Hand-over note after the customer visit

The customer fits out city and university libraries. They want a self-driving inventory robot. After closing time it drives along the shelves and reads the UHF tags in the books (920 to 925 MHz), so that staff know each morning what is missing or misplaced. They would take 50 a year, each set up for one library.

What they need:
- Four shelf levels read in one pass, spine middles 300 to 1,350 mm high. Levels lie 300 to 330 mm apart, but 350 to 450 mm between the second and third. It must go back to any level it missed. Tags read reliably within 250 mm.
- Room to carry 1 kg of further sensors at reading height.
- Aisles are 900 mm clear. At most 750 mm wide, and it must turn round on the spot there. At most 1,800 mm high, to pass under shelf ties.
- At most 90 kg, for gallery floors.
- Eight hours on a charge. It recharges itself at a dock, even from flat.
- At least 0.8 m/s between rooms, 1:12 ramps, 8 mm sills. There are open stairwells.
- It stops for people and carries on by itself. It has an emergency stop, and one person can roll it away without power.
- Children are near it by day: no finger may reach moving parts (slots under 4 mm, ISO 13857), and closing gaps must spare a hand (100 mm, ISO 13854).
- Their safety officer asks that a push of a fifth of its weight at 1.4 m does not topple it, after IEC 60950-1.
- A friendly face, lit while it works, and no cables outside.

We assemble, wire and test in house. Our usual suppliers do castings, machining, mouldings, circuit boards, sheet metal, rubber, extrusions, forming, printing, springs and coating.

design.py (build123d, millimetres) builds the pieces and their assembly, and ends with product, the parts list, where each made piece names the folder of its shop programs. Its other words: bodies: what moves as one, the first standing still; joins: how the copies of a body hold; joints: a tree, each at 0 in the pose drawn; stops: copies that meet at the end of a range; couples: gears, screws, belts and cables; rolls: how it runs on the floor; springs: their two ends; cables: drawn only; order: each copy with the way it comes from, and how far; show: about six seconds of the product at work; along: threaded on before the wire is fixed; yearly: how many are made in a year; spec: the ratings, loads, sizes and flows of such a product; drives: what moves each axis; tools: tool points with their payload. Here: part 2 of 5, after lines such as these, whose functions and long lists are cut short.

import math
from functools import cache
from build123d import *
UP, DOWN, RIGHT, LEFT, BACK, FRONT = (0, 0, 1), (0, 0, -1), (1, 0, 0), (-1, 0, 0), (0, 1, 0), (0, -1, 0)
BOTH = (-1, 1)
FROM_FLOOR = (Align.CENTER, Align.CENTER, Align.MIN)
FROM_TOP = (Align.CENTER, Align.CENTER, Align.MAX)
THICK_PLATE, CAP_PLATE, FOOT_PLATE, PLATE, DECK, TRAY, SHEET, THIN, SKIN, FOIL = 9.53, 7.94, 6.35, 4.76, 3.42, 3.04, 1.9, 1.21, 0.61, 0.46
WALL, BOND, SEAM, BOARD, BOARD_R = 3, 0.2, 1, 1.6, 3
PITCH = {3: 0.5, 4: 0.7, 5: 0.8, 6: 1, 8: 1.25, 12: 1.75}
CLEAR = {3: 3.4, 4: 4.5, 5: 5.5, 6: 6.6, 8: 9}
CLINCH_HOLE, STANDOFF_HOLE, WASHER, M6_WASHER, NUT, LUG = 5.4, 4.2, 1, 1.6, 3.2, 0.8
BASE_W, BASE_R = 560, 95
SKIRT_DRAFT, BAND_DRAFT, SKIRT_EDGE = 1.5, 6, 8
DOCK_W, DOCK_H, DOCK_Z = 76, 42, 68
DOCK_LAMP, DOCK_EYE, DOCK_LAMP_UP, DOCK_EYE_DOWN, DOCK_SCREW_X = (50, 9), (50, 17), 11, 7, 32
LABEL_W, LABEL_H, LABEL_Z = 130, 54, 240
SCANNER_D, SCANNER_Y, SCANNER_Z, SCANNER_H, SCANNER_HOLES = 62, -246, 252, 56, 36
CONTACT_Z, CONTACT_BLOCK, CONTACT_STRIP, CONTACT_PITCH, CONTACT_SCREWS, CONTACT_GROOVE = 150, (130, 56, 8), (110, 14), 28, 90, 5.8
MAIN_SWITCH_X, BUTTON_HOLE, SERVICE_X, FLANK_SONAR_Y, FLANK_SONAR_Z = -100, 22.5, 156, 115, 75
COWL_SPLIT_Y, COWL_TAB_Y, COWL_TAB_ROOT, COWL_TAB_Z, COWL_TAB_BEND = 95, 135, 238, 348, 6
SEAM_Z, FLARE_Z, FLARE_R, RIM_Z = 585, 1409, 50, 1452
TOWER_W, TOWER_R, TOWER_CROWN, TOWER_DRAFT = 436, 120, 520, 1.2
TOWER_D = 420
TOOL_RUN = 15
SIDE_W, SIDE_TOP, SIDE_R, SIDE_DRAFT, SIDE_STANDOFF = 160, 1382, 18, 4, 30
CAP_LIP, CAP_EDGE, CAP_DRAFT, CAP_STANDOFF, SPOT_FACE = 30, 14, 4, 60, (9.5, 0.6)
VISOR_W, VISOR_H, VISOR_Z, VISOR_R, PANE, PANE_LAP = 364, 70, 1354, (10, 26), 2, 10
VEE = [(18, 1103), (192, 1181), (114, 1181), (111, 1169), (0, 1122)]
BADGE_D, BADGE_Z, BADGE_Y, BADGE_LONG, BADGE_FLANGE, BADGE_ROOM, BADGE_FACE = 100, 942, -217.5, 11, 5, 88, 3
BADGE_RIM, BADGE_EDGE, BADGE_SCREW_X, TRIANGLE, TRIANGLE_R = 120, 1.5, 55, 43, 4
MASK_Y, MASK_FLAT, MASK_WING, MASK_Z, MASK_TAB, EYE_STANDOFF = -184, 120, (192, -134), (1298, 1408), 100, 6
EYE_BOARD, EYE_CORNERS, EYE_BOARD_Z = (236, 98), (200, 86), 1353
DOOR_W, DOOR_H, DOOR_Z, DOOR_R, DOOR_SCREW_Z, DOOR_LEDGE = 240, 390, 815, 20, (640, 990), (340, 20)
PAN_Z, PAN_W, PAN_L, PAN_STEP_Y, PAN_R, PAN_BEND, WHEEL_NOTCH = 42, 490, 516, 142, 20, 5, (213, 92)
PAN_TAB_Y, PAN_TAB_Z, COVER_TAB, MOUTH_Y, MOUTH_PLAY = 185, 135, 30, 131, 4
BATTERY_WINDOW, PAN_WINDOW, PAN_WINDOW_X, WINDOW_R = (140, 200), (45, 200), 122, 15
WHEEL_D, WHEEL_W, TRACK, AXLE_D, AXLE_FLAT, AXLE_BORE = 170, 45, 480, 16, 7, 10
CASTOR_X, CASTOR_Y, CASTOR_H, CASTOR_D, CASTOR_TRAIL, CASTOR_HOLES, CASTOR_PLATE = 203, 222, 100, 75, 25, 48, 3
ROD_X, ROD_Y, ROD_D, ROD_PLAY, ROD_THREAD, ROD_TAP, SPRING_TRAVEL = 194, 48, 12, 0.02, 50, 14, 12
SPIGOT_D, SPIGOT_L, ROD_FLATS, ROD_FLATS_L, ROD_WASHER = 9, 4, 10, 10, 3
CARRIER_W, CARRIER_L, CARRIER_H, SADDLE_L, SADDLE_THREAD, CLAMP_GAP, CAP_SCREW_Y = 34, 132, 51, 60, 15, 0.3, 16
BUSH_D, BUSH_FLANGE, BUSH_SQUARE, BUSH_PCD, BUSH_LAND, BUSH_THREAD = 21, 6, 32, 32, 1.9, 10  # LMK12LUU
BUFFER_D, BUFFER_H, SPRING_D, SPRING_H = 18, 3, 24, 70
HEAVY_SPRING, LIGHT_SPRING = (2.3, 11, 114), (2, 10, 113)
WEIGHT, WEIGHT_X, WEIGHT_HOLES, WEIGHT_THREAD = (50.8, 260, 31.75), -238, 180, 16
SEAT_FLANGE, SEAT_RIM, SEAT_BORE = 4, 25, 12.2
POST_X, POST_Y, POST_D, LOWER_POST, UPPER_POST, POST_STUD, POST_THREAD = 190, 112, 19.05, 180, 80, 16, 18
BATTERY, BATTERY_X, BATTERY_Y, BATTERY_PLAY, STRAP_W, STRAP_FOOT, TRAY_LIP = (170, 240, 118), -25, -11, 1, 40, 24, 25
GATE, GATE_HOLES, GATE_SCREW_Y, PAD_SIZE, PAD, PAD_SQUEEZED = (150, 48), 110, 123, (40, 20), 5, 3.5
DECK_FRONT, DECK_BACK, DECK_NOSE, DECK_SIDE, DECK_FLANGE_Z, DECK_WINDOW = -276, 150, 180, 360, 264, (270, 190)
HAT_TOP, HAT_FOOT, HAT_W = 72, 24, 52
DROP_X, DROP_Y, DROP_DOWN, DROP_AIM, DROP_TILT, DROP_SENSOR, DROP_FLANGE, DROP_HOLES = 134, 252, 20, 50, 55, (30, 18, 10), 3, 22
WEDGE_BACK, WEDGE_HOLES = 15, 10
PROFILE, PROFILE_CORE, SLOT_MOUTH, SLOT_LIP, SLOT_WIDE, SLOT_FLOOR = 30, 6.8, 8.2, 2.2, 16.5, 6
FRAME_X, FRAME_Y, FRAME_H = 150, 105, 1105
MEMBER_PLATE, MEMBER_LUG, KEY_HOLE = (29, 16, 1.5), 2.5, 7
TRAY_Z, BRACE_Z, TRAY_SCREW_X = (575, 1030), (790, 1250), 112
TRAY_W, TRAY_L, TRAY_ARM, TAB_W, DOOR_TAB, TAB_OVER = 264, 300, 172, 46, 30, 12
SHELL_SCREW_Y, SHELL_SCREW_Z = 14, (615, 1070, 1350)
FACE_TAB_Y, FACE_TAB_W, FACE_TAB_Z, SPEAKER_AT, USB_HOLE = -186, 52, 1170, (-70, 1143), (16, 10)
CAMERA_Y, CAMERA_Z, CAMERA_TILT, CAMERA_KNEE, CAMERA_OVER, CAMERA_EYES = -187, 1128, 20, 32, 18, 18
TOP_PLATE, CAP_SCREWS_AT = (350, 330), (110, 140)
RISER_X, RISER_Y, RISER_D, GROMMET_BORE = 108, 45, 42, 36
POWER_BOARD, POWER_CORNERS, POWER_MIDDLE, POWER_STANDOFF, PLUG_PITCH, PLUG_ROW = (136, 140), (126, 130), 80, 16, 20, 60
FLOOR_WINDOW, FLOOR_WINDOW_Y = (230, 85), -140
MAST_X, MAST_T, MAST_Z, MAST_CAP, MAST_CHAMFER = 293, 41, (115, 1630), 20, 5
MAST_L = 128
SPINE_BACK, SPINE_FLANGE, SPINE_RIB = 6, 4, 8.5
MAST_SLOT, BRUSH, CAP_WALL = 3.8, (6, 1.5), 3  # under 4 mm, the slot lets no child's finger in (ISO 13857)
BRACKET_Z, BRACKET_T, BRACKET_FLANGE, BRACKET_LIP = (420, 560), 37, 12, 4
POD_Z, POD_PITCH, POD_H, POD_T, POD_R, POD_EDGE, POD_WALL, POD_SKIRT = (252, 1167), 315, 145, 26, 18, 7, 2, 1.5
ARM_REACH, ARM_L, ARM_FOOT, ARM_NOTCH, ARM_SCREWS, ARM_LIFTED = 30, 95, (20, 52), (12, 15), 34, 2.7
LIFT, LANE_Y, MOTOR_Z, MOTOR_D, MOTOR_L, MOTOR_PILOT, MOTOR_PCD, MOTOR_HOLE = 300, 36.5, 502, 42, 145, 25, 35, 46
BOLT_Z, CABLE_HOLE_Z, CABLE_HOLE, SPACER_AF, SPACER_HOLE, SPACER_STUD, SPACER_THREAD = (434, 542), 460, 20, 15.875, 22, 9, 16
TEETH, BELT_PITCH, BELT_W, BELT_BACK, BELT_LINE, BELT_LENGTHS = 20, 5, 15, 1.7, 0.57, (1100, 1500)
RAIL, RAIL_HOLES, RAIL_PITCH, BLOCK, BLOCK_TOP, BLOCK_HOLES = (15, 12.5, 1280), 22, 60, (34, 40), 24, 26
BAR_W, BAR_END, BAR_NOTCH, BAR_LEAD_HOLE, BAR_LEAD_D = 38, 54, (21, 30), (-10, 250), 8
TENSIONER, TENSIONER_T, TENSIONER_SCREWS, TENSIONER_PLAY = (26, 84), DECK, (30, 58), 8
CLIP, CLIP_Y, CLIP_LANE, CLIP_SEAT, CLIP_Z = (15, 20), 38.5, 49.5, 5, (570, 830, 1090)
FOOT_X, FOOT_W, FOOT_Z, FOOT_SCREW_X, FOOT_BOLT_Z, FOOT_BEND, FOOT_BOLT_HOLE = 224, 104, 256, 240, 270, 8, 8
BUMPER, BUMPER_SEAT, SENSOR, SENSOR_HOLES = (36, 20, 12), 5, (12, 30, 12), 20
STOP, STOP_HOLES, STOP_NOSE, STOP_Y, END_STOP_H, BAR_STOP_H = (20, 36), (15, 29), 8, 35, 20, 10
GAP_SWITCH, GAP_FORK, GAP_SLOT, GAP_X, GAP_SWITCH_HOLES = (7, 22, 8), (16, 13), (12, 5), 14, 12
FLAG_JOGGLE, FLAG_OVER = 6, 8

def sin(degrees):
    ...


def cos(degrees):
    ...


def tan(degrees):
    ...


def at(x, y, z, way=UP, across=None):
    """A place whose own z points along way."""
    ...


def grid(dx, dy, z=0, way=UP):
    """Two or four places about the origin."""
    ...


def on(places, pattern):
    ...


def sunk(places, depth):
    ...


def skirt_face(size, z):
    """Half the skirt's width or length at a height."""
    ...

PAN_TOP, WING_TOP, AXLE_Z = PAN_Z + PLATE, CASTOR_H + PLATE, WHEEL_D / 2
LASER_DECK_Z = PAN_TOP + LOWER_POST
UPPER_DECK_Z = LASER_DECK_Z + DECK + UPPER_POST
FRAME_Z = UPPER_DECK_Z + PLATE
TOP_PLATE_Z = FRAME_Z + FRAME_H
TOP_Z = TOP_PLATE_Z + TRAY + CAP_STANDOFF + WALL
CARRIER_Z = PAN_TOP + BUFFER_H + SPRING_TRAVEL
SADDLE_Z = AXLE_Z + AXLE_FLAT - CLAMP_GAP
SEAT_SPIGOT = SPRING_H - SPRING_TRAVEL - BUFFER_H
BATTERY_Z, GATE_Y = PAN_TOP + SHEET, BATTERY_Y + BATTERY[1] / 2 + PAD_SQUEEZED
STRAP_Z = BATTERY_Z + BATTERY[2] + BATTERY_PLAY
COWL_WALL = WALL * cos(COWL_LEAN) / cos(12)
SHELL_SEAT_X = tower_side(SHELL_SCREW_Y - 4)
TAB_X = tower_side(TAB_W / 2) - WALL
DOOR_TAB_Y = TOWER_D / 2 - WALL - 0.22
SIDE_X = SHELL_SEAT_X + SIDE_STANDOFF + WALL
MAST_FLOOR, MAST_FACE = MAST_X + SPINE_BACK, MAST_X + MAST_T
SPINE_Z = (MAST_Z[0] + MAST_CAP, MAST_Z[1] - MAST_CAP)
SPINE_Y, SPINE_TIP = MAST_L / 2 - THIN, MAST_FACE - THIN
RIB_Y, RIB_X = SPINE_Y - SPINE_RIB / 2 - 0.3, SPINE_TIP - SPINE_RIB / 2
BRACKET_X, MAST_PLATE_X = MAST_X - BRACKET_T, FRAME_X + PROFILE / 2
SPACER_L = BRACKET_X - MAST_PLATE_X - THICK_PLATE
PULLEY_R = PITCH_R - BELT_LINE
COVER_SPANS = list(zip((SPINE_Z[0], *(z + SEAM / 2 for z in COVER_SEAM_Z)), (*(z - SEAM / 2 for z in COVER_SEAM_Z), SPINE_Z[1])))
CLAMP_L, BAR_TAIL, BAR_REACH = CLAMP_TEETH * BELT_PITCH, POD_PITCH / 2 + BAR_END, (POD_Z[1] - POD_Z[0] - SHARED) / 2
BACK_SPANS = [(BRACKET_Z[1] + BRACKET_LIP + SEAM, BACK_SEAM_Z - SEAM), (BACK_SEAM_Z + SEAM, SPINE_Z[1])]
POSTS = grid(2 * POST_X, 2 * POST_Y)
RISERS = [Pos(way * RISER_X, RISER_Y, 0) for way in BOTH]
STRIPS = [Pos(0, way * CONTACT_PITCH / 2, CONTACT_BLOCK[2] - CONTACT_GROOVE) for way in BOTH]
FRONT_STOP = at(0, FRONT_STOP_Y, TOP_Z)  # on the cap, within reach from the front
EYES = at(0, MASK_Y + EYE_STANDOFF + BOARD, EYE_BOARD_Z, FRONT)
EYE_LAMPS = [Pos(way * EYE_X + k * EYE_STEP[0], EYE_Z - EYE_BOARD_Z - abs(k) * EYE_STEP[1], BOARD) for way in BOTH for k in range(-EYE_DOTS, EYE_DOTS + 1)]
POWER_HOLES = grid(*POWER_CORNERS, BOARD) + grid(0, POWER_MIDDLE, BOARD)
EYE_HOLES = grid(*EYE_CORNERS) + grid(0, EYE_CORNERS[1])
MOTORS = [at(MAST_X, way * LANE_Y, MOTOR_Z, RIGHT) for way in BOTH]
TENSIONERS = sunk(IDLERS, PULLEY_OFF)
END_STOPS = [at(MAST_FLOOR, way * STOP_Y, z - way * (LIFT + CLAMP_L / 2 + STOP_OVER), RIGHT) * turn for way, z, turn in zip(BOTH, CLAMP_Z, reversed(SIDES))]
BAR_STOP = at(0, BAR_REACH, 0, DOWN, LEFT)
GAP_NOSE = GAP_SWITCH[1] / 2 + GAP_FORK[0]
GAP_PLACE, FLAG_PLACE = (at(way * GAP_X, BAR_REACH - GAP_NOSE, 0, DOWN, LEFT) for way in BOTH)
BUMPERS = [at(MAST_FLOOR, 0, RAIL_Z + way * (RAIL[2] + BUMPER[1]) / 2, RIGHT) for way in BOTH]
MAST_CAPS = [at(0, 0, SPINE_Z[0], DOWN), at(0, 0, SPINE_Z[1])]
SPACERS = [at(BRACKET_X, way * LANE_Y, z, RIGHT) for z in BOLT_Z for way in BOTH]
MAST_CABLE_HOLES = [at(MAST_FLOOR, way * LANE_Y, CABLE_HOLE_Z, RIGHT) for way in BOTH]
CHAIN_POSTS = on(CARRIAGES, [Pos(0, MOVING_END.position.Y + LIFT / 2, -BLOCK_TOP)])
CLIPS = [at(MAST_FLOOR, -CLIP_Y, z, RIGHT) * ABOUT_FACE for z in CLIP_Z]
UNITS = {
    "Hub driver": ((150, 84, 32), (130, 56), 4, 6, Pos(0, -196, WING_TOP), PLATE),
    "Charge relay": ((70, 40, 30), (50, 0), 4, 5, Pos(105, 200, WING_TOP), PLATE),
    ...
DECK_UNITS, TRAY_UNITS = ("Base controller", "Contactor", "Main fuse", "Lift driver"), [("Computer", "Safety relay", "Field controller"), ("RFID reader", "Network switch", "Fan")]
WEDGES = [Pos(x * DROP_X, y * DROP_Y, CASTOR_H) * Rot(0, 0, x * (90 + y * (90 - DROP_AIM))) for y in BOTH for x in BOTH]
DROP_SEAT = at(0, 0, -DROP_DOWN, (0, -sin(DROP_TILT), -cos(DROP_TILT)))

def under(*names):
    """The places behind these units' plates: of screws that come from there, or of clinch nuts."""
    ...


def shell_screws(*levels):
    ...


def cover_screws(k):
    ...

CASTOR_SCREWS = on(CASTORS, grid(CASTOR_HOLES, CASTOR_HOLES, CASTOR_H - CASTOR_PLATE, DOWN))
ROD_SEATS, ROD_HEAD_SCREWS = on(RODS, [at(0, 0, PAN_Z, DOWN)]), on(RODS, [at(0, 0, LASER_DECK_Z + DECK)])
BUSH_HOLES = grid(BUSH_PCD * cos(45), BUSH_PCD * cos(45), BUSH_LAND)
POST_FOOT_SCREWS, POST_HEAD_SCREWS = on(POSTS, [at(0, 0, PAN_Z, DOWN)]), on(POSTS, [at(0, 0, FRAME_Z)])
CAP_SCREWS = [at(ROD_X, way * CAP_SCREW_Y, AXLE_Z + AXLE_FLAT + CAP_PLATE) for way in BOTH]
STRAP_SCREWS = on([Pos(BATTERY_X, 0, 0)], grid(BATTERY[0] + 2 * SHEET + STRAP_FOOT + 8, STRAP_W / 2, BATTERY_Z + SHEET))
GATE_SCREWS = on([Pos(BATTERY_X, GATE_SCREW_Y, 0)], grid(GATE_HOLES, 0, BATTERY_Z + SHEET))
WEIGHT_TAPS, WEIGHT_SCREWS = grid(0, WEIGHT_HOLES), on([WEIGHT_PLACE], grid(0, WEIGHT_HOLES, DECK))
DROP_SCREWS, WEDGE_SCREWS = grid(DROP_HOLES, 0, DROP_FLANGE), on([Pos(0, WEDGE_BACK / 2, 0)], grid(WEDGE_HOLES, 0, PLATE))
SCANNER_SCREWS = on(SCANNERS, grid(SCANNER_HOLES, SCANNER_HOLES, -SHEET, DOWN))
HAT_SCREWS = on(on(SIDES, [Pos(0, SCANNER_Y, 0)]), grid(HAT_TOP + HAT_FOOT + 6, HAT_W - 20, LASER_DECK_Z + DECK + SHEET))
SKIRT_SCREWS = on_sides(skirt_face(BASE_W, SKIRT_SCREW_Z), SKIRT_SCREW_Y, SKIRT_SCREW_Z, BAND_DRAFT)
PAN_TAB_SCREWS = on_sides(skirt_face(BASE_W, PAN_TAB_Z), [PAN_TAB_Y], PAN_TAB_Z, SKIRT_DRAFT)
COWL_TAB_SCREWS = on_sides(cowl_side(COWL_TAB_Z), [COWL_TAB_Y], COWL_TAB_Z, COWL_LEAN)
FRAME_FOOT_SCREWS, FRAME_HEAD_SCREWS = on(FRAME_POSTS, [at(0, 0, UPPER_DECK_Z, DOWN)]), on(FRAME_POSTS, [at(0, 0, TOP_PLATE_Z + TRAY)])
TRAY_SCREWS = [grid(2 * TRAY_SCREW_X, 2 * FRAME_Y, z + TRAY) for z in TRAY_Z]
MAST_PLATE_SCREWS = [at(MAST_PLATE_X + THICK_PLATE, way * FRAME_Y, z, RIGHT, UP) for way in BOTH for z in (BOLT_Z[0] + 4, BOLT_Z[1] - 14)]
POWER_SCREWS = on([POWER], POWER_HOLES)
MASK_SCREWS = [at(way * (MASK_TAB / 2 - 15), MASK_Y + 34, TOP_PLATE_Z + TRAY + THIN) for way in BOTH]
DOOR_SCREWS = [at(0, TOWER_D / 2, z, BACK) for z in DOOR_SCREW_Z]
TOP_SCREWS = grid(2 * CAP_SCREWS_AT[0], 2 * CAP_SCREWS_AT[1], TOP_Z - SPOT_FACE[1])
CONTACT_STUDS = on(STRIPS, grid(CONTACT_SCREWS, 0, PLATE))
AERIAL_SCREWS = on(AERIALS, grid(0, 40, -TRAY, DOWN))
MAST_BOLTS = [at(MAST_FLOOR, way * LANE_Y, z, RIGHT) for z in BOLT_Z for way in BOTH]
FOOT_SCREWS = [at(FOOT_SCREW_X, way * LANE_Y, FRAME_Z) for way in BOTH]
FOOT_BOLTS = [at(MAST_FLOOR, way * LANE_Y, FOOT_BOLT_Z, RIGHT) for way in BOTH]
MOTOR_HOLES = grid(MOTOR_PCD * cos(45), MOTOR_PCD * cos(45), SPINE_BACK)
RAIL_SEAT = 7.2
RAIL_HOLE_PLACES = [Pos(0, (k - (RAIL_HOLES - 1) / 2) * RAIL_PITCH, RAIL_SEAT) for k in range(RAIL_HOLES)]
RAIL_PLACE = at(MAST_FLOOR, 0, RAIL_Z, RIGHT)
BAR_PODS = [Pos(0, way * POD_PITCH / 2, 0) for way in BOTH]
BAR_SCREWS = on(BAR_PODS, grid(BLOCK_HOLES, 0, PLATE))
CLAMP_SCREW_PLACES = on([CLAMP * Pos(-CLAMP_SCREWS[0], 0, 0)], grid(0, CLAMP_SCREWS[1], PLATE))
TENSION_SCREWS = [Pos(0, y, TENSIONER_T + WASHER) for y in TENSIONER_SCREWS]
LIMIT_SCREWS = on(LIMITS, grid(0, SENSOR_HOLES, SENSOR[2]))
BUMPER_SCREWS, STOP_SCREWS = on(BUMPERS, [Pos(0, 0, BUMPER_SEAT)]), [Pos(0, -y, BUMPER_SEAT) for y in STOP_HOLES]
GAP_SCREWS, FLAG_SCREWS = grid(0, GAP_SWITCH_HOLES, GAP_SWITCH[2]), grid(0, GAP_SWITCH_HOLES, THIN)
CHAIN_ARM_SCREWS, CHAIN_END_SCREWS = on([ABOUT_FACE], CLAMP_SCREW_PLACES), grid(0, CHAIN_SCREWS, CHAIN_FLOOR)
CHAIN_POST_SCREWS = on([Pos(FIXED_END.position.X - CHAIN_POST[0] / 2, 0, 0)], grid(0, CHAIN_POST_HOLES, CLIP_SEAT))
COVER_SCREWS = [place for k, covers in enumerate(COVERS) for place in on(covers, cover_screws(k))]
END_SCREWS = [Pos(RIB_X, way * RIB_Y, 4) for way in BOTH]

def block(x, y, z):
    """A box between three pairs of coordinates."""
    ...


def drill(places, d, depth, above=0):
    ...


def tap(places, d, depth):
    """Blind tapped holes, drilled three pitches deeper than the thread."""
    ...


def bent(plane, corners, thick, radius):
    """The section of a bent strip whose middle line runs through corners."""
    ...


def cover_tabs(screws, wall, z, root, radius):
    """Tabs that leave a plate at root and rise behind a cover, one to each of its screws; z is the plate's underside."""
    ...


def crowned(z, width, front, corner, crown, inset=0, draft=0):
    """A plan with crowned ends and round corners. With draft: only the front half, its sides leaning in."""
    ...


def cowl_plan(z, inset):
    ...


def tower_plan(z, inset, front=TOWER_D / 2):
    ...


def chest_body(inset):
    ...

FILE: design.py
def make_door_ledge():
    """Bonded behind an edge of the opening; the door lies against it."""
    with BuildPart() as part:
        with BuildSketch():
            RectangleRounded(*DOOR_LEDGE, 3)
        extrude(amount=WALL)
    return part.part


@cache
def side_body(inset):
    root, reach, top = TOWER_W / 2 - TOOL_RUN, SIDE_X - inset, SIDE_TOP - inset
    with BuildPart() as body:
        with BuildSketch(Plane.YZ.offset(root)):
            with Locations((0, SEAM_Z - 3 * TOOL_RUN)):
                Rectangle(SIDE_W - 2 * inset + 2 * TOOL_RUN * tan(SIDE_DRAFT), top - SEAM_Z + 3 * TOOL_RUN + TOOL_RUN * tan(SIDE_DRAFT), align=(Align.CENTER, Align.MIN))
        extrude(amount=reach - root, taper=SIDE_DRAFT)
        fillet([e for e in body.edges() if e.center().X > root + 1], SIDE_R - inset)
    return body.part


SIDE_HOLES = [place * Pos(0, 0, SIDE_X - SHELL_SEAT_X) for place in shell_screws(0, 2) if place.position.X > 0]


def make_side_shell():
    with BuildPart() as part:
        add(side_body(0))
        add(side_body(WALL), mode=Mode.SUBTRACT)
        add(block((TOWER_W / 2 + BOND, BASE_W), (-SIDE_W, SIDE_W), (SEAM_Z + SEAM / 2, TOP_Z)), mode=Mode.INTERSECT)
        drill(SIDE_HOLES, CLEAR[4], WALL)
    return part.part


@cache
def cap_body(inset):
    foot = RIM_Z - 2 - TOOL_RUN
    with BuildPart() as body:
        extrude(crowned(foot, TOWER_W, TOWER_D / 2, TOWER_R, TOWER_CROWN, inset - CAP_LIP - TOOL_RUN * tan(CAP_DRAFT)), TOP_Z - inset - foot, taper=CAP_DRAFT)
        fillet(body.faces().sort_by(Axis.Z)[-1].edges(), CAP_EDGE - inset)
    return body.part


def make_cap():
    with BuildPart() as part:
        add(cap_body(0))
        add(cap_body(WALL), mode=Mode.SUBTRACT)
        split(bisect_by=Plane.XY.offset(RIM_Z - 2))
        drill(TOP_SCREWS, CLEAR[4], WALL)
        drill(TOP_SCREWS, SPOT_FACE[0], 0, WALL)
        drill([FRONT_STOP], BUTTON_HOLE, 2 * WALL, 1)
    return part.part


PANE_BACK = -135


@cache
def visor_body(inset):
    with BuildPart() as body:
        extrude(tower_plan(VISOR_Z - VISOR_H, WALL + BOND + inset), 2 * VISOR_H)
    return body.part


def make_visor():
    """Smoked polycarbonate, bonded behind the window."""
    with BuildPart() as part:
        add(visor_body(0))
        add(visor_body(PANE), mode=Mode.SUBTRACT)
        add(block((-TOWER_W, TOWER_W), (-TOWER_D, PANE_BACK), (VISOR_Z - VISOR_H / 2 - PANE_LAP + 2, VISOR_Z + VISOR_H / 2 + PANE_LAP)), mode=Mode.INTERSECT)
    return part.part


SOUND_HOLES, SOUND_D = [at(SPEAKER_AT[0] + k * 7, -TOWER_D / 2 - 12, SPEAKER_AT[1] - k * 3.3, FRONT) for k in range(-2, 3)], 3


def make_vee_insert():
    """Black to the eye and clear to infrared, bonded behind the V; both eyes of the depth camera look through it."""
    with BuildPart() as part:
        add(chest_body(WALL + BOND))
        add(chest_body(WALL + BOND + PANE), mode=Mode.SUBTRACT)
        add(block((-TOWER_W, TOWER_W), (-TOWER_D, PANE_BACK), (VEE[0][1] - PANE_LAP, VEE[1][1] + PANE_LAP)), mode=Mode.INTERSECT)
        drill(SOUND_HOLES, SOUND_D, 20)
    return part.part


def triangle(play=0):
    with BuildSketch() as window:
        RegularPolygon(TRIANGLE - 2 * play, 3, rotation=90)
        fillet(window.vertices(), TRIANGLE_R - play)
    return window.sketch


BADGE_TAPS = grid(2 * BADGE_SCREW_X, 0, -BADGE_LONG - BADGE_FLANGE, DOWN)


def make_badge():
    with BuildPart() as part:
        Cylinder(BADGE_D / 2, BADGE_LONG, align=FROM_TOP)
        chamfer(part.edges().sort_by(Axis.Z)[-1], BADGE_EDGE)
        with Locations((0, 0, -BADGE_LONG)):
            Cylinder(BADGE_RIM / 2, BADGE_FLANGE, align=FROM_TOP)
        drill([Pos(0, 0, -BADGE_FACE)], BADGE_ROOM, BADGE_LONG + BADGE_FLANGE)
        extrude(triangle(), -BADGE_FACE, mode=Mode.SUBTRACT)
        drill(BADGE_TAPS, 3, BADGE_FLANGE)
    return part.part


def make_badge_lens():
    with BuildPart() as part:
        extrude(triangle(0.1), BADGE_FACE)
    return part.part


def make_rating_plate():
    with BuildPart() as part:
        with BuildSketch():
            RectangleRounded(LABEL_W, LABEL_H, 2)
        extrude(amount=FOIL)
    return part.part


def make_dock_bezel():
    with BuildPart() as part:
        with BuildSketch():
            RectangleRounded(DOCK_W, DOCK_H, 3)
            for size, y in ((DOCK_LAMP, DOCK_LAMP_UP), (DOCK_EYE, -DOCK_EYE_DOWN)):
                with Locations((0, y)):
                    RectangleRounded(*size, 2, mode=Mode.SUBTRACT)
        extrude(amount=TRAY)
        drill(grid(2 * DOCK_SCREW_X, 0, TRAY), CLEAR[3], TRAY)
    return part.part


def dock_pane(size):
    with BuildPart() as part:
        with BuildSketch():
            RectangleRounded(size[0] - BOND, size[1] - BOND, 2)
        extrude(amount=PANE)
    return part.part


def make_dock_lens():
    return dock_pane(DOCK_LAMP)


def make_dock_window():
    return dock_pane(DOCK_EYE)


def block_outline():
    with BuildSketch() as outline:
        RectangleRounded(*CONTACT_BLOCK[:2], 6)
    return outline.sketch


def make_contact_block():
    """The strips lie 1 mm under its face, so that nothing flat can bridge them."""
    with BuildPart() as part:
        extrude(block_outline(), CONTACT_BLOCK[2])
        extrude(contact_grooves(), CONTACT_GROOVE, mode=Mode.SUBTRACT)
        drill(CONTACT_STUDS, CLEAR[4], 20)
    return part.part


def contact_grooves():
    with BuildSketch(Plane.XY.offset(STRIPS[0].position.Z)) as grooves:
        with GridLocations(0, CONTACT_PITCH, 1, 2):
            SlotOverall(CONTACT_STRIP[0] + 0.6, CONTACT_STRIP[1] + 0.6)
    return grooves.sketch


def make_contact_strip():
    """Two studs are pressed in flush with its face."""
    with BuildPart() as part:
        with BuildSketch():
            SlotOverall(*CONTACT_STRIP)
        extrude(amount=PLATE)
        drill(grid(CONTACT_SCREWS, 0, PLATE), 4, PLATE)
    return part.part


# ---------------------------------------------------------------- chassis


def make_chassis_pan():
    """A trough for battery and wheels, stepped up at both ends over the castors. The battery slides out through a mouth in the rear step."""
    low, high = PAN_Z + PLATE / 2, CASTOR_H + PLATE / 2
    line = [(-PAN_L / 2, high), (-PAN_STEP_Y, high), (-PAN_STEP_Y, low), (PAN_STEP_Y, low), (PAN_STEP_Y, high), (PAN_L / 2, high)]
    with BuildPart() as part:
        extrude(bent(Plane.YZ, line, PLATE, PAN_BEND), PAN_W / 2, both=True)
        fillet([e for e in part.edges().filter_by(Axis.Z) if abs(e.center().Y) > PAN_L / 2 - 1], PAN_R)
        with BuildSketch(Plane.XY.offset(PAN_Z)):
            with GridLocations(2 * (WHEEL_NOTCH[0] + WHEEL_W), 0, 2, 1):
                RectangleRounded(2 * WHEEL_W, 2 * WHEEL_NOTCH[1], 10)
            with Locations((BATTERY_X, MOUTH_Y)):
                RectangleRounded(BATTERY[0] + 2 * MOUTH_PLAY, PAN_L / 2, 3, align=(Align.CENTER, Align.MIN))
            for size, middle in ((BATTERY_WINDOW, (BATTERY_X, BATTERY_Y)), (PAN_WINDOW, (PAN_WINDOW_X, 0))):
                with Locations(middle):
                    RectangleRounded(*size, WINDOW_R)
        extrude(amount=WING_TOP - PAN_Z, mode=Mode.SUBTRACT)
        add(cover_tabs(PAN_TAB_SCREWS, WALL, CASTOR_H, CASTOR_X, PAN_BEND))
        drill(sunk(PAN_TAB_SCREWS, WALL), 4, PLATE)
        drill(sunk(CASTOR_SCREWS, CASTOR_PLATE), CLEAR[6], PLATE)
        drill(ROD_SEATS, SPIGOT_D, PLATE)
        drill(POST_FOOT_SCREWS, CLEAR[8], PLATE)
        drill(sunk(STRAP_SCREWS + GATE_SCREWS, 2 * SHEET), 5, PLATE)
        drill(on(WEDGES, WEDGE_SCREWS), CLEAR[3], PLATE)
        drill(under("Hub driver", "Charge relay"), CLEAR[4], PLATE)
    return part.part


def make_sensor_wedge():
    """Screwed under the pan; it aims a drop sensor."""
    top, bottom = ((DROP_SEAT * Pos(0, way * DROP_SENSOR[1] / 2, 0)).position for way in (1, -1))
    with BuildPart() as part:
        with BuildSketch(Plane.YZ):
            Polygon((top.Y, 0), (top.Y, top.Z), (bottom.Y, bottom.Z), (WEDGE_BACK, bottom.Z), (WEDGE_BACK, 0), align=None)
        extrude(amount=DROP_SENSOR[0] / 2, both=True)
        drill(sunk(WEDGE_SCREWS, PLATE), 2.3, 10)
        drill(on([DROP_SEAT], sunk(DROP_SCREWS, DROP_FLANGE)), 2.3, 8)
    return part.part


def make_lower_post():
    with BuildPart() as part:
        Cylinder(POST_D / 2, LOWER_POST, align=FROM_FLOOR)
        chamfer(part.edges().filter_by(GeomType.CIRCLE), 0.5)
        tap([at(0, 0, 0, DOWN), at(0, 0, LOWER_POST)], 8, POST_THREAD)
    return part.part


def hex_post(across, length, thread, stud, deep):
    """Hexagon bar with a stud below and a tapped hole above."""
    relief = 2 * PITCH[thread]
    with BuildPart() as part:
        with BuildSketch():
            RegularPolygon(across / 2, 6, major_radius=False)
        extrude(amount=length)
        Cylinder(thread / 2, stud, align=FROM_TOP)
        chamfer(part.edges().sort_by(Axis.Z)[0], 0.8)
        with BuildSketch():
            Circle(thread / 2)
            Circle(thread / 2 - 0.8, mode=Mode.SUBTRACT)
        extrude(amount=-relief, mode=Mode.SUBTRACT)
        tap([at(0, 0, length)], thread, deep)
    return part.part


def make_upper_post():
    return hex_post(POST_D, UPPER_POST, 8, POST_STUD, POST_THREAD)


ROD_TAPS = [at(0, 0, -SPIGOT_L, DOWN), at(0, 0, LOWER_POST)]


def make_guide_rod():
    """12 h7, hardened and ground. Its spigot stands in a reamed seat of the pan; its top, with the preload nut's thread and two spanner flats, is screwed down where the carrier holds it."""
    with BuildPart() as part:
        Cylinder((ROD_D - ROD_PLAY) / 2, LOWER_POST, align=FROM_FLOOR)
        chamfer(part.edges().sort_by(Axis.Z)[-1], 1)
        Cylinder((SPIGOT_D - ROD_PLAY) / 2, SPIGOT_L, align=FROM_TOP)
        chamfer(part.edges().sort_by(Axis.Z)[0], 0.5)
        with Locations((0, 0, LOWER_POST)), GridLocations(ROD_FLATS + ROD_D, 0, 2, 1):
            Box(ROD_D, ROD_D, ROD_FLATS_L, align=FROM_TOP, mode=Mode.SUBTRACT)
        tap(ROD_TAPS, 6, ROD_TAP)
    return part.part


def carrier_outline():
    with BuildSketch(Plane.YZ.offset(ROD_X - CARRIER_W / 2)) as outline:
        with Locations((0, CARRIER_Z + CARRIER_H / 2)):
            RectangleRounded(CARRIER_L, CARRIER_H, 2)
        with Locations((0, SADDLE_Z + CARRIER_H / 2)):
            RectangleRounded(SADDLE_L, CARRIER_H, 7, mode=Mode.SUBTRACT)
        with Locations((0, AXLE_Z + 5)):
            SlotCenterToCenter(10, AXLE_D + 0.04, rotation=90, mode=Mode.SUBTRACT)
    return outline.sketch


BUSH_SEATS = [at(ROD_X, way * ROD_Y, CARRIER_Z + CARRIER_H) for way in BOTH]
SADDLE_TAPS, BUSH_TAPS = sunk(CAP_SCREWS, CAP_PLATE + CLAMP_GAP), sunk(on(BUSH_SEATS, BUSH_HOLES), BUSH_LAND)


def make_wheel_carrier():
    with BuildPart() as part:
        extrude(carrier_outline(), CARRIER_W)
        for seat in BUSH_SEATS:
            with Locations(seat):
                CounterSinkHole(BUSH_D / 2, BUSH_D / 2 + 0.5, CARRIER_H, 90)
        tap(SADDLE_TAPS, 6, SADDLE_THREAD)
        tap(BUSH_TAPS, 4, BUSH_THREAD)
    return part.part


def make_axle_cap():
    """Its screws draw it onto the axle's flat before it reaches the saddle."""
    with BuildPart() as part:
        with BuildSketch(Plane.XY.offset(AXLE_Z + AXLE_FLAT)):
            with Locations((ROD_X, 0)):
                RectangleRounded(CARRIER_W, SADDLE_L - 12, 3)
        extrude(amount=CAP_PLATE)
        drill(CAP_SCREWS, CLEAR[6], CAP_PLATE)
    return part.part


def make_guide_bush():
    """A bought linear ball bush with a square flange and seals."""
    with BuildPart() as part:
        Cylinder((BUSH_D - ROD_PLAY) / 2, CARRIER_H, align=FROM_TOP)
        chamfer(part.edges().sort_by(Axis.Z)[0], 0.6)
        with BuildSketch():
            RectangleRounded(BUSH_SQUARE, BUSH_SQUARE, 4)
        extrude(amount=BUSH_FLANGE)
        Hole((ROD_D + ROD_PLAY) / 2)
        drill(BUSH_HOLES, CLEAR[4], BUSH_LAND)
        drill(BUSH_HOLES, 7.5, 0, BUSH_FLANGE)
    return part.part


def make_spring_seat():
    """Its spigot guides the spring and ends the wheel's rise."""
    with BuildPart() as part:
        Cylinder(BUFFER_D / 2, SEAT_SPIGOT, align=FROM_TOP)
        chamfer(part.edges().sort_by(Axis.Z)[0], 0.6)
        Cylinder(SEAT_RIM / 2, SEAT_FLANGE, align=FROM_FLOOR)
        Hole(SEAT_BORE / 2)
    return part.part


def ring(outer, inner, height):
    with BuildPart() as part:
        Cylinder(outer / 2, height, align=FROM_FLOOR)
        Hole(inner / 2)
    return part.part


def make_wheel_spring():
    return ring(SPRING_D, SPRING_D - 2 * LIGHT_SPRING[0], SPRING_H)


def make_heavy_wheel_spring():
    return ring(SPRING_D, SPRING_D - 2 * HEAVY_SPRING[0], SPRING_H)


def make_wheel_buffer():
    return ring(BUFFER_D, ROD_D - 0.4, BUFFER_H)


def make_battery_tray():
    """The battery slides in over it, up to its lip."""
    front, low = BATTERY_Y - BATTERY[1] / 2 - SHEET / 2, PAN_TOP + SHEET / 2
    line = [(front, low + TRAY_LIP), (front, low), (MOUTH_Y, low)]
    with BuildPart() as part:
        extrude(bent(Plane.YZ.offset(BATTERY_X), line, SHEET, 2), BATTERY[0] / 2 + SHEET + STRAP_FOOT + 1, both=True)
        drill(sunk(STRAP_SCREWS + GATE_SCREWS, SHEET), CLEAR[5], SHEET)
    return part.part


def hat(plane, x, top_w, foot, low, high, width):
    half = top_w / 2 + SHEET / 2
    line = [(-half - foot, low), (-half, low), (-half, high), (half, high), (half, low), (half + foot, low)]
    with BuildPart() as part:
        extrude(bent(plane, [(x + u, v) for u, v in line], SHEET, 2), width / 2, both=True)
    return part.part


def make_battery_strap():
    """A hoop that stays in place; the battery passes through it."""
    with BuildPart() as part:
        add(hat(Plane.XZ, BATTERY_X, BATTERY[0] + 2 * BATTERY_PLAY, STRAP_FOOT + 1, BATTERY_Z + SHEET / 2, STRAP_Z + SHEET / 2, STRAP_W))
        drill(STRAP_SCREWS, CLEAR[5], SHEET)
    return part.part


def make_battery_gate():
    """Its foam pad, squeezed by 30%, presses the battery against the tray's lip with 60 N."""
    upright, low = GATE_Y + SHEET / 2, BATTERY_Z + SHEET / 2
    with BuildPart() as part:
        extrude(bent(Plane.YZ.offset(BATTERY_X), [(upright, BATTERY_Z + GATE[1]), (upright, low), (MOUTH_Y, low)], SHEET, 2), GATE[0] / 2, both=True)
        fillet([e for e in part.edges().group_by(Axis.Z)[-1] if e.length < 2 * SHEET], 5)
        drill(GATE_SCREWS, CLEAR[5], SHEET)
    return part.part


def make_battery_pad():
    with BuildPart() as part:
        with BuildSketch():
            RectangleRounded(*PAD_SIZE, 3)
        extrude(amount=PAD)
    return part.part


SKIRT_NUTS, HAT_NUTS = on(sunk(SKIRT_SCREWS, WALL + DECK), [Rot(180, 0, 0)]), on(sunk(HAT_SCREWS, SHEET + DECK), [Rot(180, 0, 0)])


def make_laser_deck():
    """Ties the posts and the guide rods; its flanges carry the skirts."""
    low, inset = LASER_DECK_Z + DECK / 2, (WALL + DECK / 2) / cos(BAND_DRAFT)
    right = [(skirt_face(BASE_W, z) - inset, z) for z in (low, DECK_FLANGE_Z)]
    with BuildPart() as part:
        extrude(bent(Plane.XZ, [*((-x, z) for x, z in reversed(right)), *right], DECK, 4), DECK_BACK, both=True)
        with BuildSketch(Plane.XY.offset(LASER_DECK_Z)) as nose:
            Polygon((-DECK_NOSE / 2, DECK_FRONT), (DECK_NOSE / 2, DECK_FRONT), (DECK_SIDE / 2, -DECK_BACK), (-DECK_SIDE / 2, -DECK_BACK), align=None)
            fillet(nose.vertices().group_by(Axis.Y)[0], 15)
            mirror(about=Plane.XZ)
        extrude(amount=DECK)
        with BuildSketch(Plane.XY.offset(LASER_DECK_Z)):
            RectangleRounded(*DECK_WINDOW, 25)
        extrude(amount=DECK, mode=Mode.SUBTRACT)
        drill(ROD_HEAD_SCREWS, CLEAR[6], DECK)
        drill(on(POSTS, [Pos(0, 0, LASER_DECK_Z + DECK)]) + WEIGHT_SCREWS, CLEAR[8], DECK)
        drill(SKIRT_NUTS + HAT_NUTS, CLINCH_HOLE, DECK + 1, 1)
    return part.part


def make_counterweight():
    """Hangs under the laser deck, opposite the mast."""
    with BuildPart() as part:
        Box(*WEIGHT, align=FROM_TOP)
        tap(WEIGHT_TAPS, 8, WEIGHT_THREAD)
    return part.part


def make_scanner_bracket():
    with BuildPart() as part:
        add(hat(Plane.XZ.offset(-SCANNER_Y), 0, HAT_TOP, HAT_FOOT, LASER_DECK_Z + DECK + SHEET / 2, SCANNER_Z - SHEET / 2, HAT_W))
        drill(SCANNER_SCREWS, CLEAR[3], SHEET)
        drill(HAT_SCREWS, CLEAR[4], SHEET)
    return part.part


POWER_FEET = sunk(POWER_SCREWS, BOARD + POWER_STANDOFF)
COWL_NUTS = on(sunk(COWL_TAB_SCREWS, COWL_WALL + PLATE), [Rot(180, 0, 0)])


def make_upper_deck():
    """The laser slot's ceiling, and the floor of the tower; its tabs hold the foot of the cowl."""
    with BuildPart() as part:
        extrude(cowl_plan(FRAME_Z, WALL + 1.5), -PLATE)
        with BuildSketch(Plane.XY.offset(UPPER_DECK_Z)):
            with GridLocations(2 * (COWL_TAB_ROOT + COVER_TAB), 2 * COWL_TAB_Y, 2, 2):
                Rectangle(2 * COVER_TAB - 8, COVER_TAB + 5)
                with GridLocations(0, COVER_TAB + 5, 1, 2):
                    SlotOverall(2 * COVER_TAB, 5)
            with Locations((0, FLOOR_WINDOW_Y)):
                RectangleRounded(*FLOOR_WINDOW, WINDOW_R)
        extrude(amount=PLATE, mode=Mode.SUBTRACT)
        add(cover_tabs(COWL_TAB_SCREWS, COWL_WALL, UPPER_DECK_Z, COWL_TAB_ROOT - 5, COWL_TAB_BEND))
        drill(COWL_NUTS, CLINCH_HOLE, PLATE + 1, 1)
        drill(POST_HEAD_SCREWS + FRAME_FOOT_SCREWS, CLEAR[8], PLATE)
        drill(FOOT_SCREWS, CLEAR[6], PLATE)
        drill(under(*DECK_UNITS), CLINCH_HOLE, PLATE)
        drill(POWER_FEET, STANDOFF_HOLE, 0, PLATE)
        drill(on(RISERS, [Pos(0, 0, FRAME_Z)]), RISER_D, PLATE)
    return part.part


# ---------------------------------------------------------------- tower frame

SLOT_LINE = [(PROFILE / 2 - 1, -PROFILE / 2), (PROFILE / 2, 1 - PROFILE / 2), (PROFILE / 2, -SLOT_MOUTH / 2), (PROFILE / 2 - SLOT_LIP, -SLOT_MOUTH / 2),
             (PROFILE / 2 - SLOT_LIP, -SLOT_WIDE / 2), (SLOT_FLOOR + 4, -SLOT_WIDE / 2), (SLOT_FLOOR, 4 - SLOT_WIDE / 2)]
SLOT_SIDE = SLOT_LINE[1:] + [(x, -y) for x, y in reversed(SLOT_LINE[1:])]
PROFILE_LINE = [(x * round(cos(a)) - y * round(sin(a)), x * round(sin(a)) + y * round(cos(a))) for a in (0, 90, 180, 270) for x, y in SLOT_SIDE]
PROFILE_THREAD = 20


def profile(length):
    """30 x 30 profile with 8 mm slots; its core is tapped M8 at both ends."""
    with BuildPart() as part:
        with BuildSketch():
            Polygon(*PROFILE_LINE, align=None)
            Circle(PROFILE_CORE / 2, mode=Mode.SUBTRACT)
        extrude(amount=length)
        drill([at(0, 0, 0, DOWN), at(0, 0, length)], 8, PROFILE_THREAD)
    return part.part


POST_HOLES = [at(PROFILE / 2, 0, z - PROFILE / 2 - FRAME_Z, RIGHT) for z in TRAY_Z] + [at(0, PROFILE / 2, z - FRAME_Z, BACK) for z in BRACE_Z]


def make_tower_post():
    """The members' screws lie in its slots; a key reaches them through the cross holes."""
    with BuildPart() as part:
        add(profile(FRAME_H))
        drill(POST_HOLES, KEY_HOLE, PROFILE)
    return part.part


def make_cross_member():
    return profile(2 * FRAME_X - PROFILE)


def make_side_brace():
    return profile(2 * FRAME_Y - PROFILE)


def tab(plane, z, root, face, end, width):
    """A tab that leaves a tray at root, and turns up or down to end with its outer face at face."""
    middle = face - math.copysign(TRAY / 2, face)
    with BuildPart() as part:
        extrude(bent(plane, [(root, z + TRAY / 2), (middle, z + TRAY / 2), (middle, end)], TRAY, 3.5), width / 2, both=True)
        tip = part.edges().group_by(Axis.Z)[-1 if end > z else 0]
        fillet([e for e in tip if e.length < 2 * TRAY], 5)
    return part.part


def shell_nuts(*levels):
    return on(sunk(shell_screws(*levels), SHELL_SEAT_X - TAB_X + TRAY), [Rot(180, 0, 0)])


DOOR_NUTS = on(sunk(DOOR_SCREWS, TOWER_D / 2 - DOOR_TAB_Y + TRAY), [Rot(180, 0, 0)])


def tray(level):
    """A cross that drops between the posts, with tabs for the shells and the door."""
    z = TRAY_Z[level]
    with BuildPart() as part:
        with BuildSketch(Plane.XY.offset(z)):
            RectangleRounded(TRAY_W, TRAY_L, 10)
            RectangleRounded(2 * TAB_X - 20, TRAY_ARM, 10)
        extrude(amount=TRAY)
        for way in BOTH:
            add(tab(Plane.XZ, z, way * FRAME_X, way * TAB_X, SHELL_SCREW_Z[level] + TAB_OVER, TAB_W))
        add(tab(Plane.YZ, z, FRAME_Y, DOOR_TAB_Y, DOOR_SCREW_Z[level] + (-TAB_OVER if level else TAB_OVER), DOOR_TAB))
        drill(TRAY_SCREWS[level], CLEAR[5], TRAY)
        drill(under(*TRAY_UNITS[level]), CLINCH_HOLE, TRAY)
        drill(shell_nuts(level) + [DOOR_NUTS[level]], CLINCH_HOLE, TRAY)
        drill(on(RISERS, [Pos(0, 0, z + TRAY)]), RISER_D, TRAY)
    return part.part


def make_lower_tray():
    return tray(0)


def make_upper_tray():
    """Its units hang under it, behind the door. One tab carries the speaker, and one leans to aim the depth camera at the floor; USB plugs pass through both."""
    camera, speaker, low = UNITS["Depth camera"][4], UNITS["Speaker"][4], TRAY_Z[1] + TRAY / 2
    knee, tip = ((camera * Pos(0, y, -TRAY / 2)).position for y in (-CAMERA_KNEE, CAMERA_OVER))
    with BuildPart() as part:
        add(tray(1))
        add(tab(Plane.YZ.offset(SPEAKER_AT[0]), TRAY_Z[1], -FRAME_Y, FACE_TAB_Y, FACE_TAB_Z, FACE_TAB_W))
        extrude(bent(Plane.YZ, [(-FRAME_Y, low), (knee.Y, low), (knee.Y, knee.Z), (tip.Y, tip.Z)], TRAY, 3.5), FACE_TAB_W / 2, both=True)
        drill(under("Depth camera", "Speaker"), CLEAR[3], TRAY)
        with BuildSketch(Plane(camera), Plane(speaker)):
            RectangleRounded(*USB_HOLE, 2)
        extrude(amount=-TRAY, mode=Mode.SUBTRACT)
        drill([UNITS["Fan"][4]], 56, TRAY)
    return part.part


CAP_STANDOFFS = sunk(TOP_SCREWS, WALL - SPOT_FACE[1] + CAP_STANDOFF)
TOP_NUTS = on(sunk(CAP_STANDOFFS, TRAY) + sunk(MASK_SCREWS, THIN + TRAY), [Rot(180, 0, 0)])


def make_top_plate():
    with BuildPart() as part:
        with BuildSketch(Plane.XY.offset(TOP_PLATE_Z)):
            RectangleRounded(*TOP_PLATE, 50)
            RectangleRounded(170, 170, 25, mode=Mode.SUBTRACT)
        extrude(amount=TRAY)
        for way in BOTH:
            add(tab(Plane.XZ, TOP_PLATE_Z, way * FRAME_X, way * TAB_X, SHELL_SCREW_Z[2] - TAB_OVER, TAB_W))
        drill(FRAME_HEAD_SCREWS, CLEAR[8], TRAY)
        drill(AERIAL_SCREWS, CLEAR[3], TRAY)
        drill(shell_nuts(2) + TOP_NUTS, CLINCH_HOLE, TRAY)
    return part.part


EYE_FEET = on([at(0, MASK_Y, EYE_BOARD_Z, BACK)], EYE_HOLES)

def make_eye_mask():
    """Black behind the smoked visor; the lamps look through it."""
    middle, top = MASK_Y + THIN / 2, TOP_PLATE_Z + TRAY + THIN / 2
    line = [(-MASK_WING[0], MASK_WING[1]), (-MASK_FLAT - 4, middle), (MASK_FLAT + 4, middle), MASK_WING]
    with BuildPart() as part:
        extrude(bent(Plane.XY.offset(MASK_Z[0]), line, THIN, 1.5), MASK_Z[1] - MASK_Z[0], UP)
        extrude(bent(Plane.YZ, [(middle, MASK_Z[1] - 1), (middle, top), (MASK_Y + 46, top)], THIN, 1.5), MASK_TAB / 2, both=True)
        drill(on([EYES], EYE_LAMPS), 6.2, 0, 2 * EYE_STANDOFF)
        drill(EYE_FEET, STANDOFF_HOLE, 1, 2 * THIN)
        drill(MASK_SCREWS, CLEAR[4], THIN)
    return part.part


def circuit_board(size, holes):
    with BuildPart() as part:
        with BuildSketch():
            RectangleRounded(*size, BOARD_R)
        extrude(amount=BOARD)
        drill(holes, 3.2, BOARD)
    return part.part


LAMP_BOARD_SIZE, LEAD_PITCH, LEAD_HOLE = (120, 30), 2.54, 0.9


def make_eye_board():
    with BuildPart() as part:
        add(circuit_board(EYE_BOARD, sunk(EYE_HOLES, -BOARD)))
        drill(on(EYE_LAMPS, grid(LEAD_PITCH, 0)), LEAD_HOLE, BOARD)
    return part.part


def make_lamp_board():
    return circuit_board(LAMP_BOARD_SIZE, grid(2 * BADGE_SCREW_X, 0, BOARD))


def make_power_board():
    return circuit_board(POWER_BOARD, POWER_HOLES)


# ---------------------------------------------------------------- mast


def make_mast_plate():
    """Its legs stand on the deck that also carries the mast's foot, and so set its height."""
    with BuildPart() as part:
        with BuildSketch(Plane.YZ.offset(MAST_PLATE_X)):
            with Locations((0, sum(BOLT_Z) / 2)):
                RectangleRounded(2 * FRAME_Y + PROFILE, BOLT_Z[1] - BOLT_Z[0] + 20, 8)
            with Locations((0, FRAME_Z)), GridLocations(2 * FRAME_Y, 0, 2, 1):
                Rectangle(PROFILE, BOLT_Z[0] - FRAME_Z, align=(Align.CENTER, Align.MIN))
        extrude(amount=THICK_PLATE)
        drill(MAST_PLATE_SCREWS, CLEAR[6], THICK_PLATE)
        drill(sunk(SPACERS, SPACER_L), 6, THICK_PLATE)
        drill(MOTORS, MOTOR_HOLE, MAST_X)
        drill(MAST_CABLE_HOLES, CABLE_HOLE, MAST_X)
    return part.part


def make_mast_spacer():
    return hex_post(SPACER_AF, SPACER_L, 6, SPACER_STUD, SPACER_THREAD)


def bracket_outline(x, lip=0):
    with BuildSketch(Plane.YZ.offset(x)) as outline:
        with Locations((0, sum(BRACKET_Z) / 2)):
            RectangleRounded(MAST_L - 2 * MAST_CHAMFER + 2 * lip + 6, BRACKET_Z[1] - BRACKET_Z[0] + 2 * lip, 4 + lip)
    return outline.sketch


def bracket_room():
    low, high = CABLE_HOLE_Z - CABLE_HOLE / 2 - 6, MOTOR_Z + MOTOR_HOLE / 2 + 2
    with BuildSketch(Plane.YZ.offset(BRACKET_X)) as room:
        with Locations((0, (low + high) / 2)):
            RectangleRounded(2 * LANE_Y + MOTOR_D + 1, high - low, 12)
    return room.sketch


def make_mast_bracket():
    """Carries the mast, and houses both lift gearboxes."""
    with BuildPart() as part:
        extrude(bracket_outline(BRACKET_X), BRACKET_T)
        extrude(bracket_outline(BRACKET_X, BRACKET_LIP), BRACKET_FLANGE)
        extrude(bracket_room(), BRACKET_T, mode=Mode.SUBTRACT)
        drill(MAST_BOLTS, CLEAR[6], BRACKET_T + SPINE_BACK)
    return part.part


def make_mast_foot():
    top, side = UPPER_DECK_Z - FOOT_PLATE / 2, MAST_X - FOOT_PLATE / 2
    with BuildPart() as part:
        extrude(bent(Plane.XZ, [(FOOT_X, top), (side, top), (side, FOOT_Z)], FOOT_PLATE, FOOT_BEND), FOOT_W / 2, both=True)
        fillet([e for e in part.edges().group_by(Axis.Z)[0] if e.length < 2 * FOOT_PLATE], 6)
        drill(sunk(FOOT_SCREWS, PLATE) + sunk(FOOT_BOLTS, SPINE_BACK), 6, FOOT_PLATE)
    return part.part


SPINE_HALF = [(MAST_X, SPINE_Y - MAST_CHAMFER + 1), (MAST_X + MAST_CHAMFER - 1, SPINE_Y), (SPINE_TIP - 1, SPINE_Y), (SPINE_TIP, SPINE_Y - 1),
              (SPINE_TIP, SPINE_Y - SPINE_RIB), (SPINE_TIP - SPINE_RIB, SPINE_Y - SPINE_RIB), (SPINE_TIP - SPINE_RIB - 3, SPINE_Y - SPINE_FLANGE),
              (MAST_FLOOR + 1, SPINE_Y - SPINE_FLANGE), (MAST_FLOOR, SPINE_Y - SPINE_FLANGE - 1)]
SPINE_LINE = SPINE_HALF + [(x, -y) for x, y in reversed(SPINE_HALF)]
SPINE_HOLES = [(sunk(MOTORS, -SPINE_BACK), MOTOR_PILOT), (on(MOTORS, MOTOR_HOLES), CLEAR[3]), (MAST_BOLTS, CLEAR[6]), (FOOT_BOLTS, FOOT_BOLT_HOLE), (MAST_CABLE_HOLES, CABLE_HOLE)]
SPINE_TAPS = [(sunk(on(TENSIONERS, TENSION_SCREWS), TENSIONER_T + WASHER), 5), (sunk(on([RAIL_PLACE], RAIL_HOLE_PLACES), RAIL_SEAT) + BUMPERS + CLIPS, 4),
              (sunk(on(END_STOPS, STOP_SCREWS), BUMPER_SEAT) + sunk(on(CHAIN_POSTS, CHAIN_POST_SCREWS), CLIP_SEAT), 4), (sunk(LIMIT_SCREWS, SENSOR[2]), 3)]
RIB_TAPS, END_TAPS = sunk(COVER_SCREWS, THIN), sunk(on(MAST_CAPS, END_SCREWS), 4)
RIB_THREAD, END_THREAD = 6, 10


def make_mast_spine():
    """An extruded channel, open toward the books."""
    with BuildPart() as part:
        with BuildSketch(Plane.XY.offset(SPINE_Z[0])):
            Polygon(*SPINE_LINE, align=None)
        extrude(amount=SPINE_Z[1] - SPINE_Z[0])
        for places, d in SPINE_HOLES + SPINE_TAPS:
            drill(places, d, SPINE_BACK)
        tap(RIB_TAPS, 3, RIB_THREAD)
        tap(END_TAPS, 3, END_THREAD)
    return part.part


def mast_cover(k):
    """An angle that forms one end face of the mast and half its outer face."""
    face, end = MAST_FACE - THIN / 2, -MAST_L / 2 + THIN / 2
    with BuildPart() as part:
        extrude(bent(Plane.XY, [(MAST_FLOOR - 1, end), (face, end), (face, -MAST_SLOT / 2)], THIN, THIN + 0.09), (COVER_SPANS[k][1] - COVER_SPANS[k][0]) / 2, both=True)
        drill(cover_screws(k), CLEAR[3], THIN)
    return part.part


def make_lower_mast_cover():
    return mast_cover(0)


def make_middle_mast_cover():
    return mast_cover(1)


def make_upper_mast_cover():
    return mast_cover(2)


def back_strip(k):
    """Bonded over the spine's tapped holes."""
    with BuildPart() as part:
        with BuildSketch():
            RectangleRounded(2 * (SPINE_Y - MAST_CHAMFER), BACK_SPANS[k][1] - BACK_SPANS[k][0], 1)
        extrude(amount=SKIN)
    return part.part


def make_lower_back_strip():
    return back_strip(0)


def make_upper_back_strip():
    return back_strip(1)


def make_mast_cap():
    with BuildPart() as part:
        with Locations((MAST_X + MAST_T / 2, 0, 0)):
            Box(MAST_T, MAST_L, MAST_CAP, align=FROM_FLOOR)
        chamfer(part.edges().filter_by(Axis.Z).group_by(Axis.X)[0], MAST_CHAMFER)
        chamfer(part.faces().sort_by(Axis.Z)[-1].edges(), 2.5)
        add(block((MAST_X + CAP_WALL, MAST_FACE - CAP_WALL), (6 - RIB_Y, RIB_Y - 6), (0, MAST_CAP - CAP_WALL)), mode=Mode.SUBTRACT)
        drill(END_SCREWS, CLEAR[3], 4)
        drill(END_SCREWS, 6, 0, MAST_CAP)
    return part.part


def make_scanner_cap():
    """The mast's lower cap. The flank scanner looks out of it toward the books, under the lowest pod."""
    half = UNITS["Flank scanner"][0][0] / 2 + 0.3
    with BuildPart() as part:
        add(make_mast_cap())
        add(block((MAST_FLOOR, MAST_FACE), (-half, half), (0, MAST_CAP - CAP_WALL)), mode=Mode.SUBTRACT)
        drill(on([MAST_CAPS[0].inverse()], under("Flank scanner")), CLEAR[3], CAP_WALL)
    return part.part


BAR_HOLES = [(BAR_SCREWS, CLEAR[4]), (CLAMP_SCREW_PLACES + CHAIN_ARM_SCREWS, CLEAR[3])]
# Arms, gap switch and flag have holes on both edges, so that one bar serves either way up.
BAR_TAPS = [(on(BAR_PODS, grid(BLOCK_HOLES, ARM_SCREWS, PLATE)), 4),
            *(([Pos(spot.position.X, spot.position.Y, PLATE) for spot in on(places, spots)], d) for places, spots, d in (([BAR_STOP], STOP_SCREWS, 4), ([GAP_PLACE, FLAG_PLACE], GAP_SCREWS, 3)))]


def make_carriage_bar():
    """Its long end carries the buffer that meets the other carriage; the chain ends in the notch at its short end, and the leads leave it there."""
    with BuildPart() as part:
        with BuildSketch() as outline:
            Polygon((BAR_NOTCH[0] - BAR_W / 2, -BAR_TAIL), (BAR_W / 2, -BAR_TAIL), (BAR_W / 2, BAR_REACH - STOP_NOSE), (-BAR_W / 2, BAR_REACH - STOP_NOSE),
                    (-BAR_W / 2, BAR_NOTCH[1] - BAR_TAIL), (BAR_NOTCH[0] - BAR_W / 2, BAR_NOTCH[1] - BAR_TAIL), align=None)
            fillet(outline.vertices(), 3)
            SlotOverall(POD_PITCH - 2 * BAR_END - 20, BAR_W / 2, rotation=90, mode=Mode.SUBTRACT)
            with Locations(BAR_LEAD_HOLE):
                Circle(BAR_LEAD_D / 2, mode=Mode.SUBTRACT)
        extrude(amount=PLATE)
        for places, d in BAR_HOLES + BAR_TAPS:
            drill(places, d, PLATE)
    return part.part


def make_gap_flag():
    """On the upper carriage. Its blade stands out past the buffer's nose, and enters the gap switch's fork on the lower one."""
    low, high, knee = THIN / 2, GAP_FORK[1] / 2, GAP_SWITCH[1] / 2 + 1
    line = [(-GAP_SWITCH[1] / 2, low), (knee, low), (knee + FLAG_JOGGLE, high), (GAP_NOSE + FLAG_OVER, high)]
    with BuildPart() as part:
        extrude(bent(Plane.YZ, line, THIN, 1.5), GAP_SWITCH[0] / 2, both=True)
        drill(FLAG_SCREWS, CLEAR[3], THIN)
    return part.part


BELT_Y = (LANE_Y - PULLEY_R - BELT_BACK, LANE_Y - PULLEY_R)
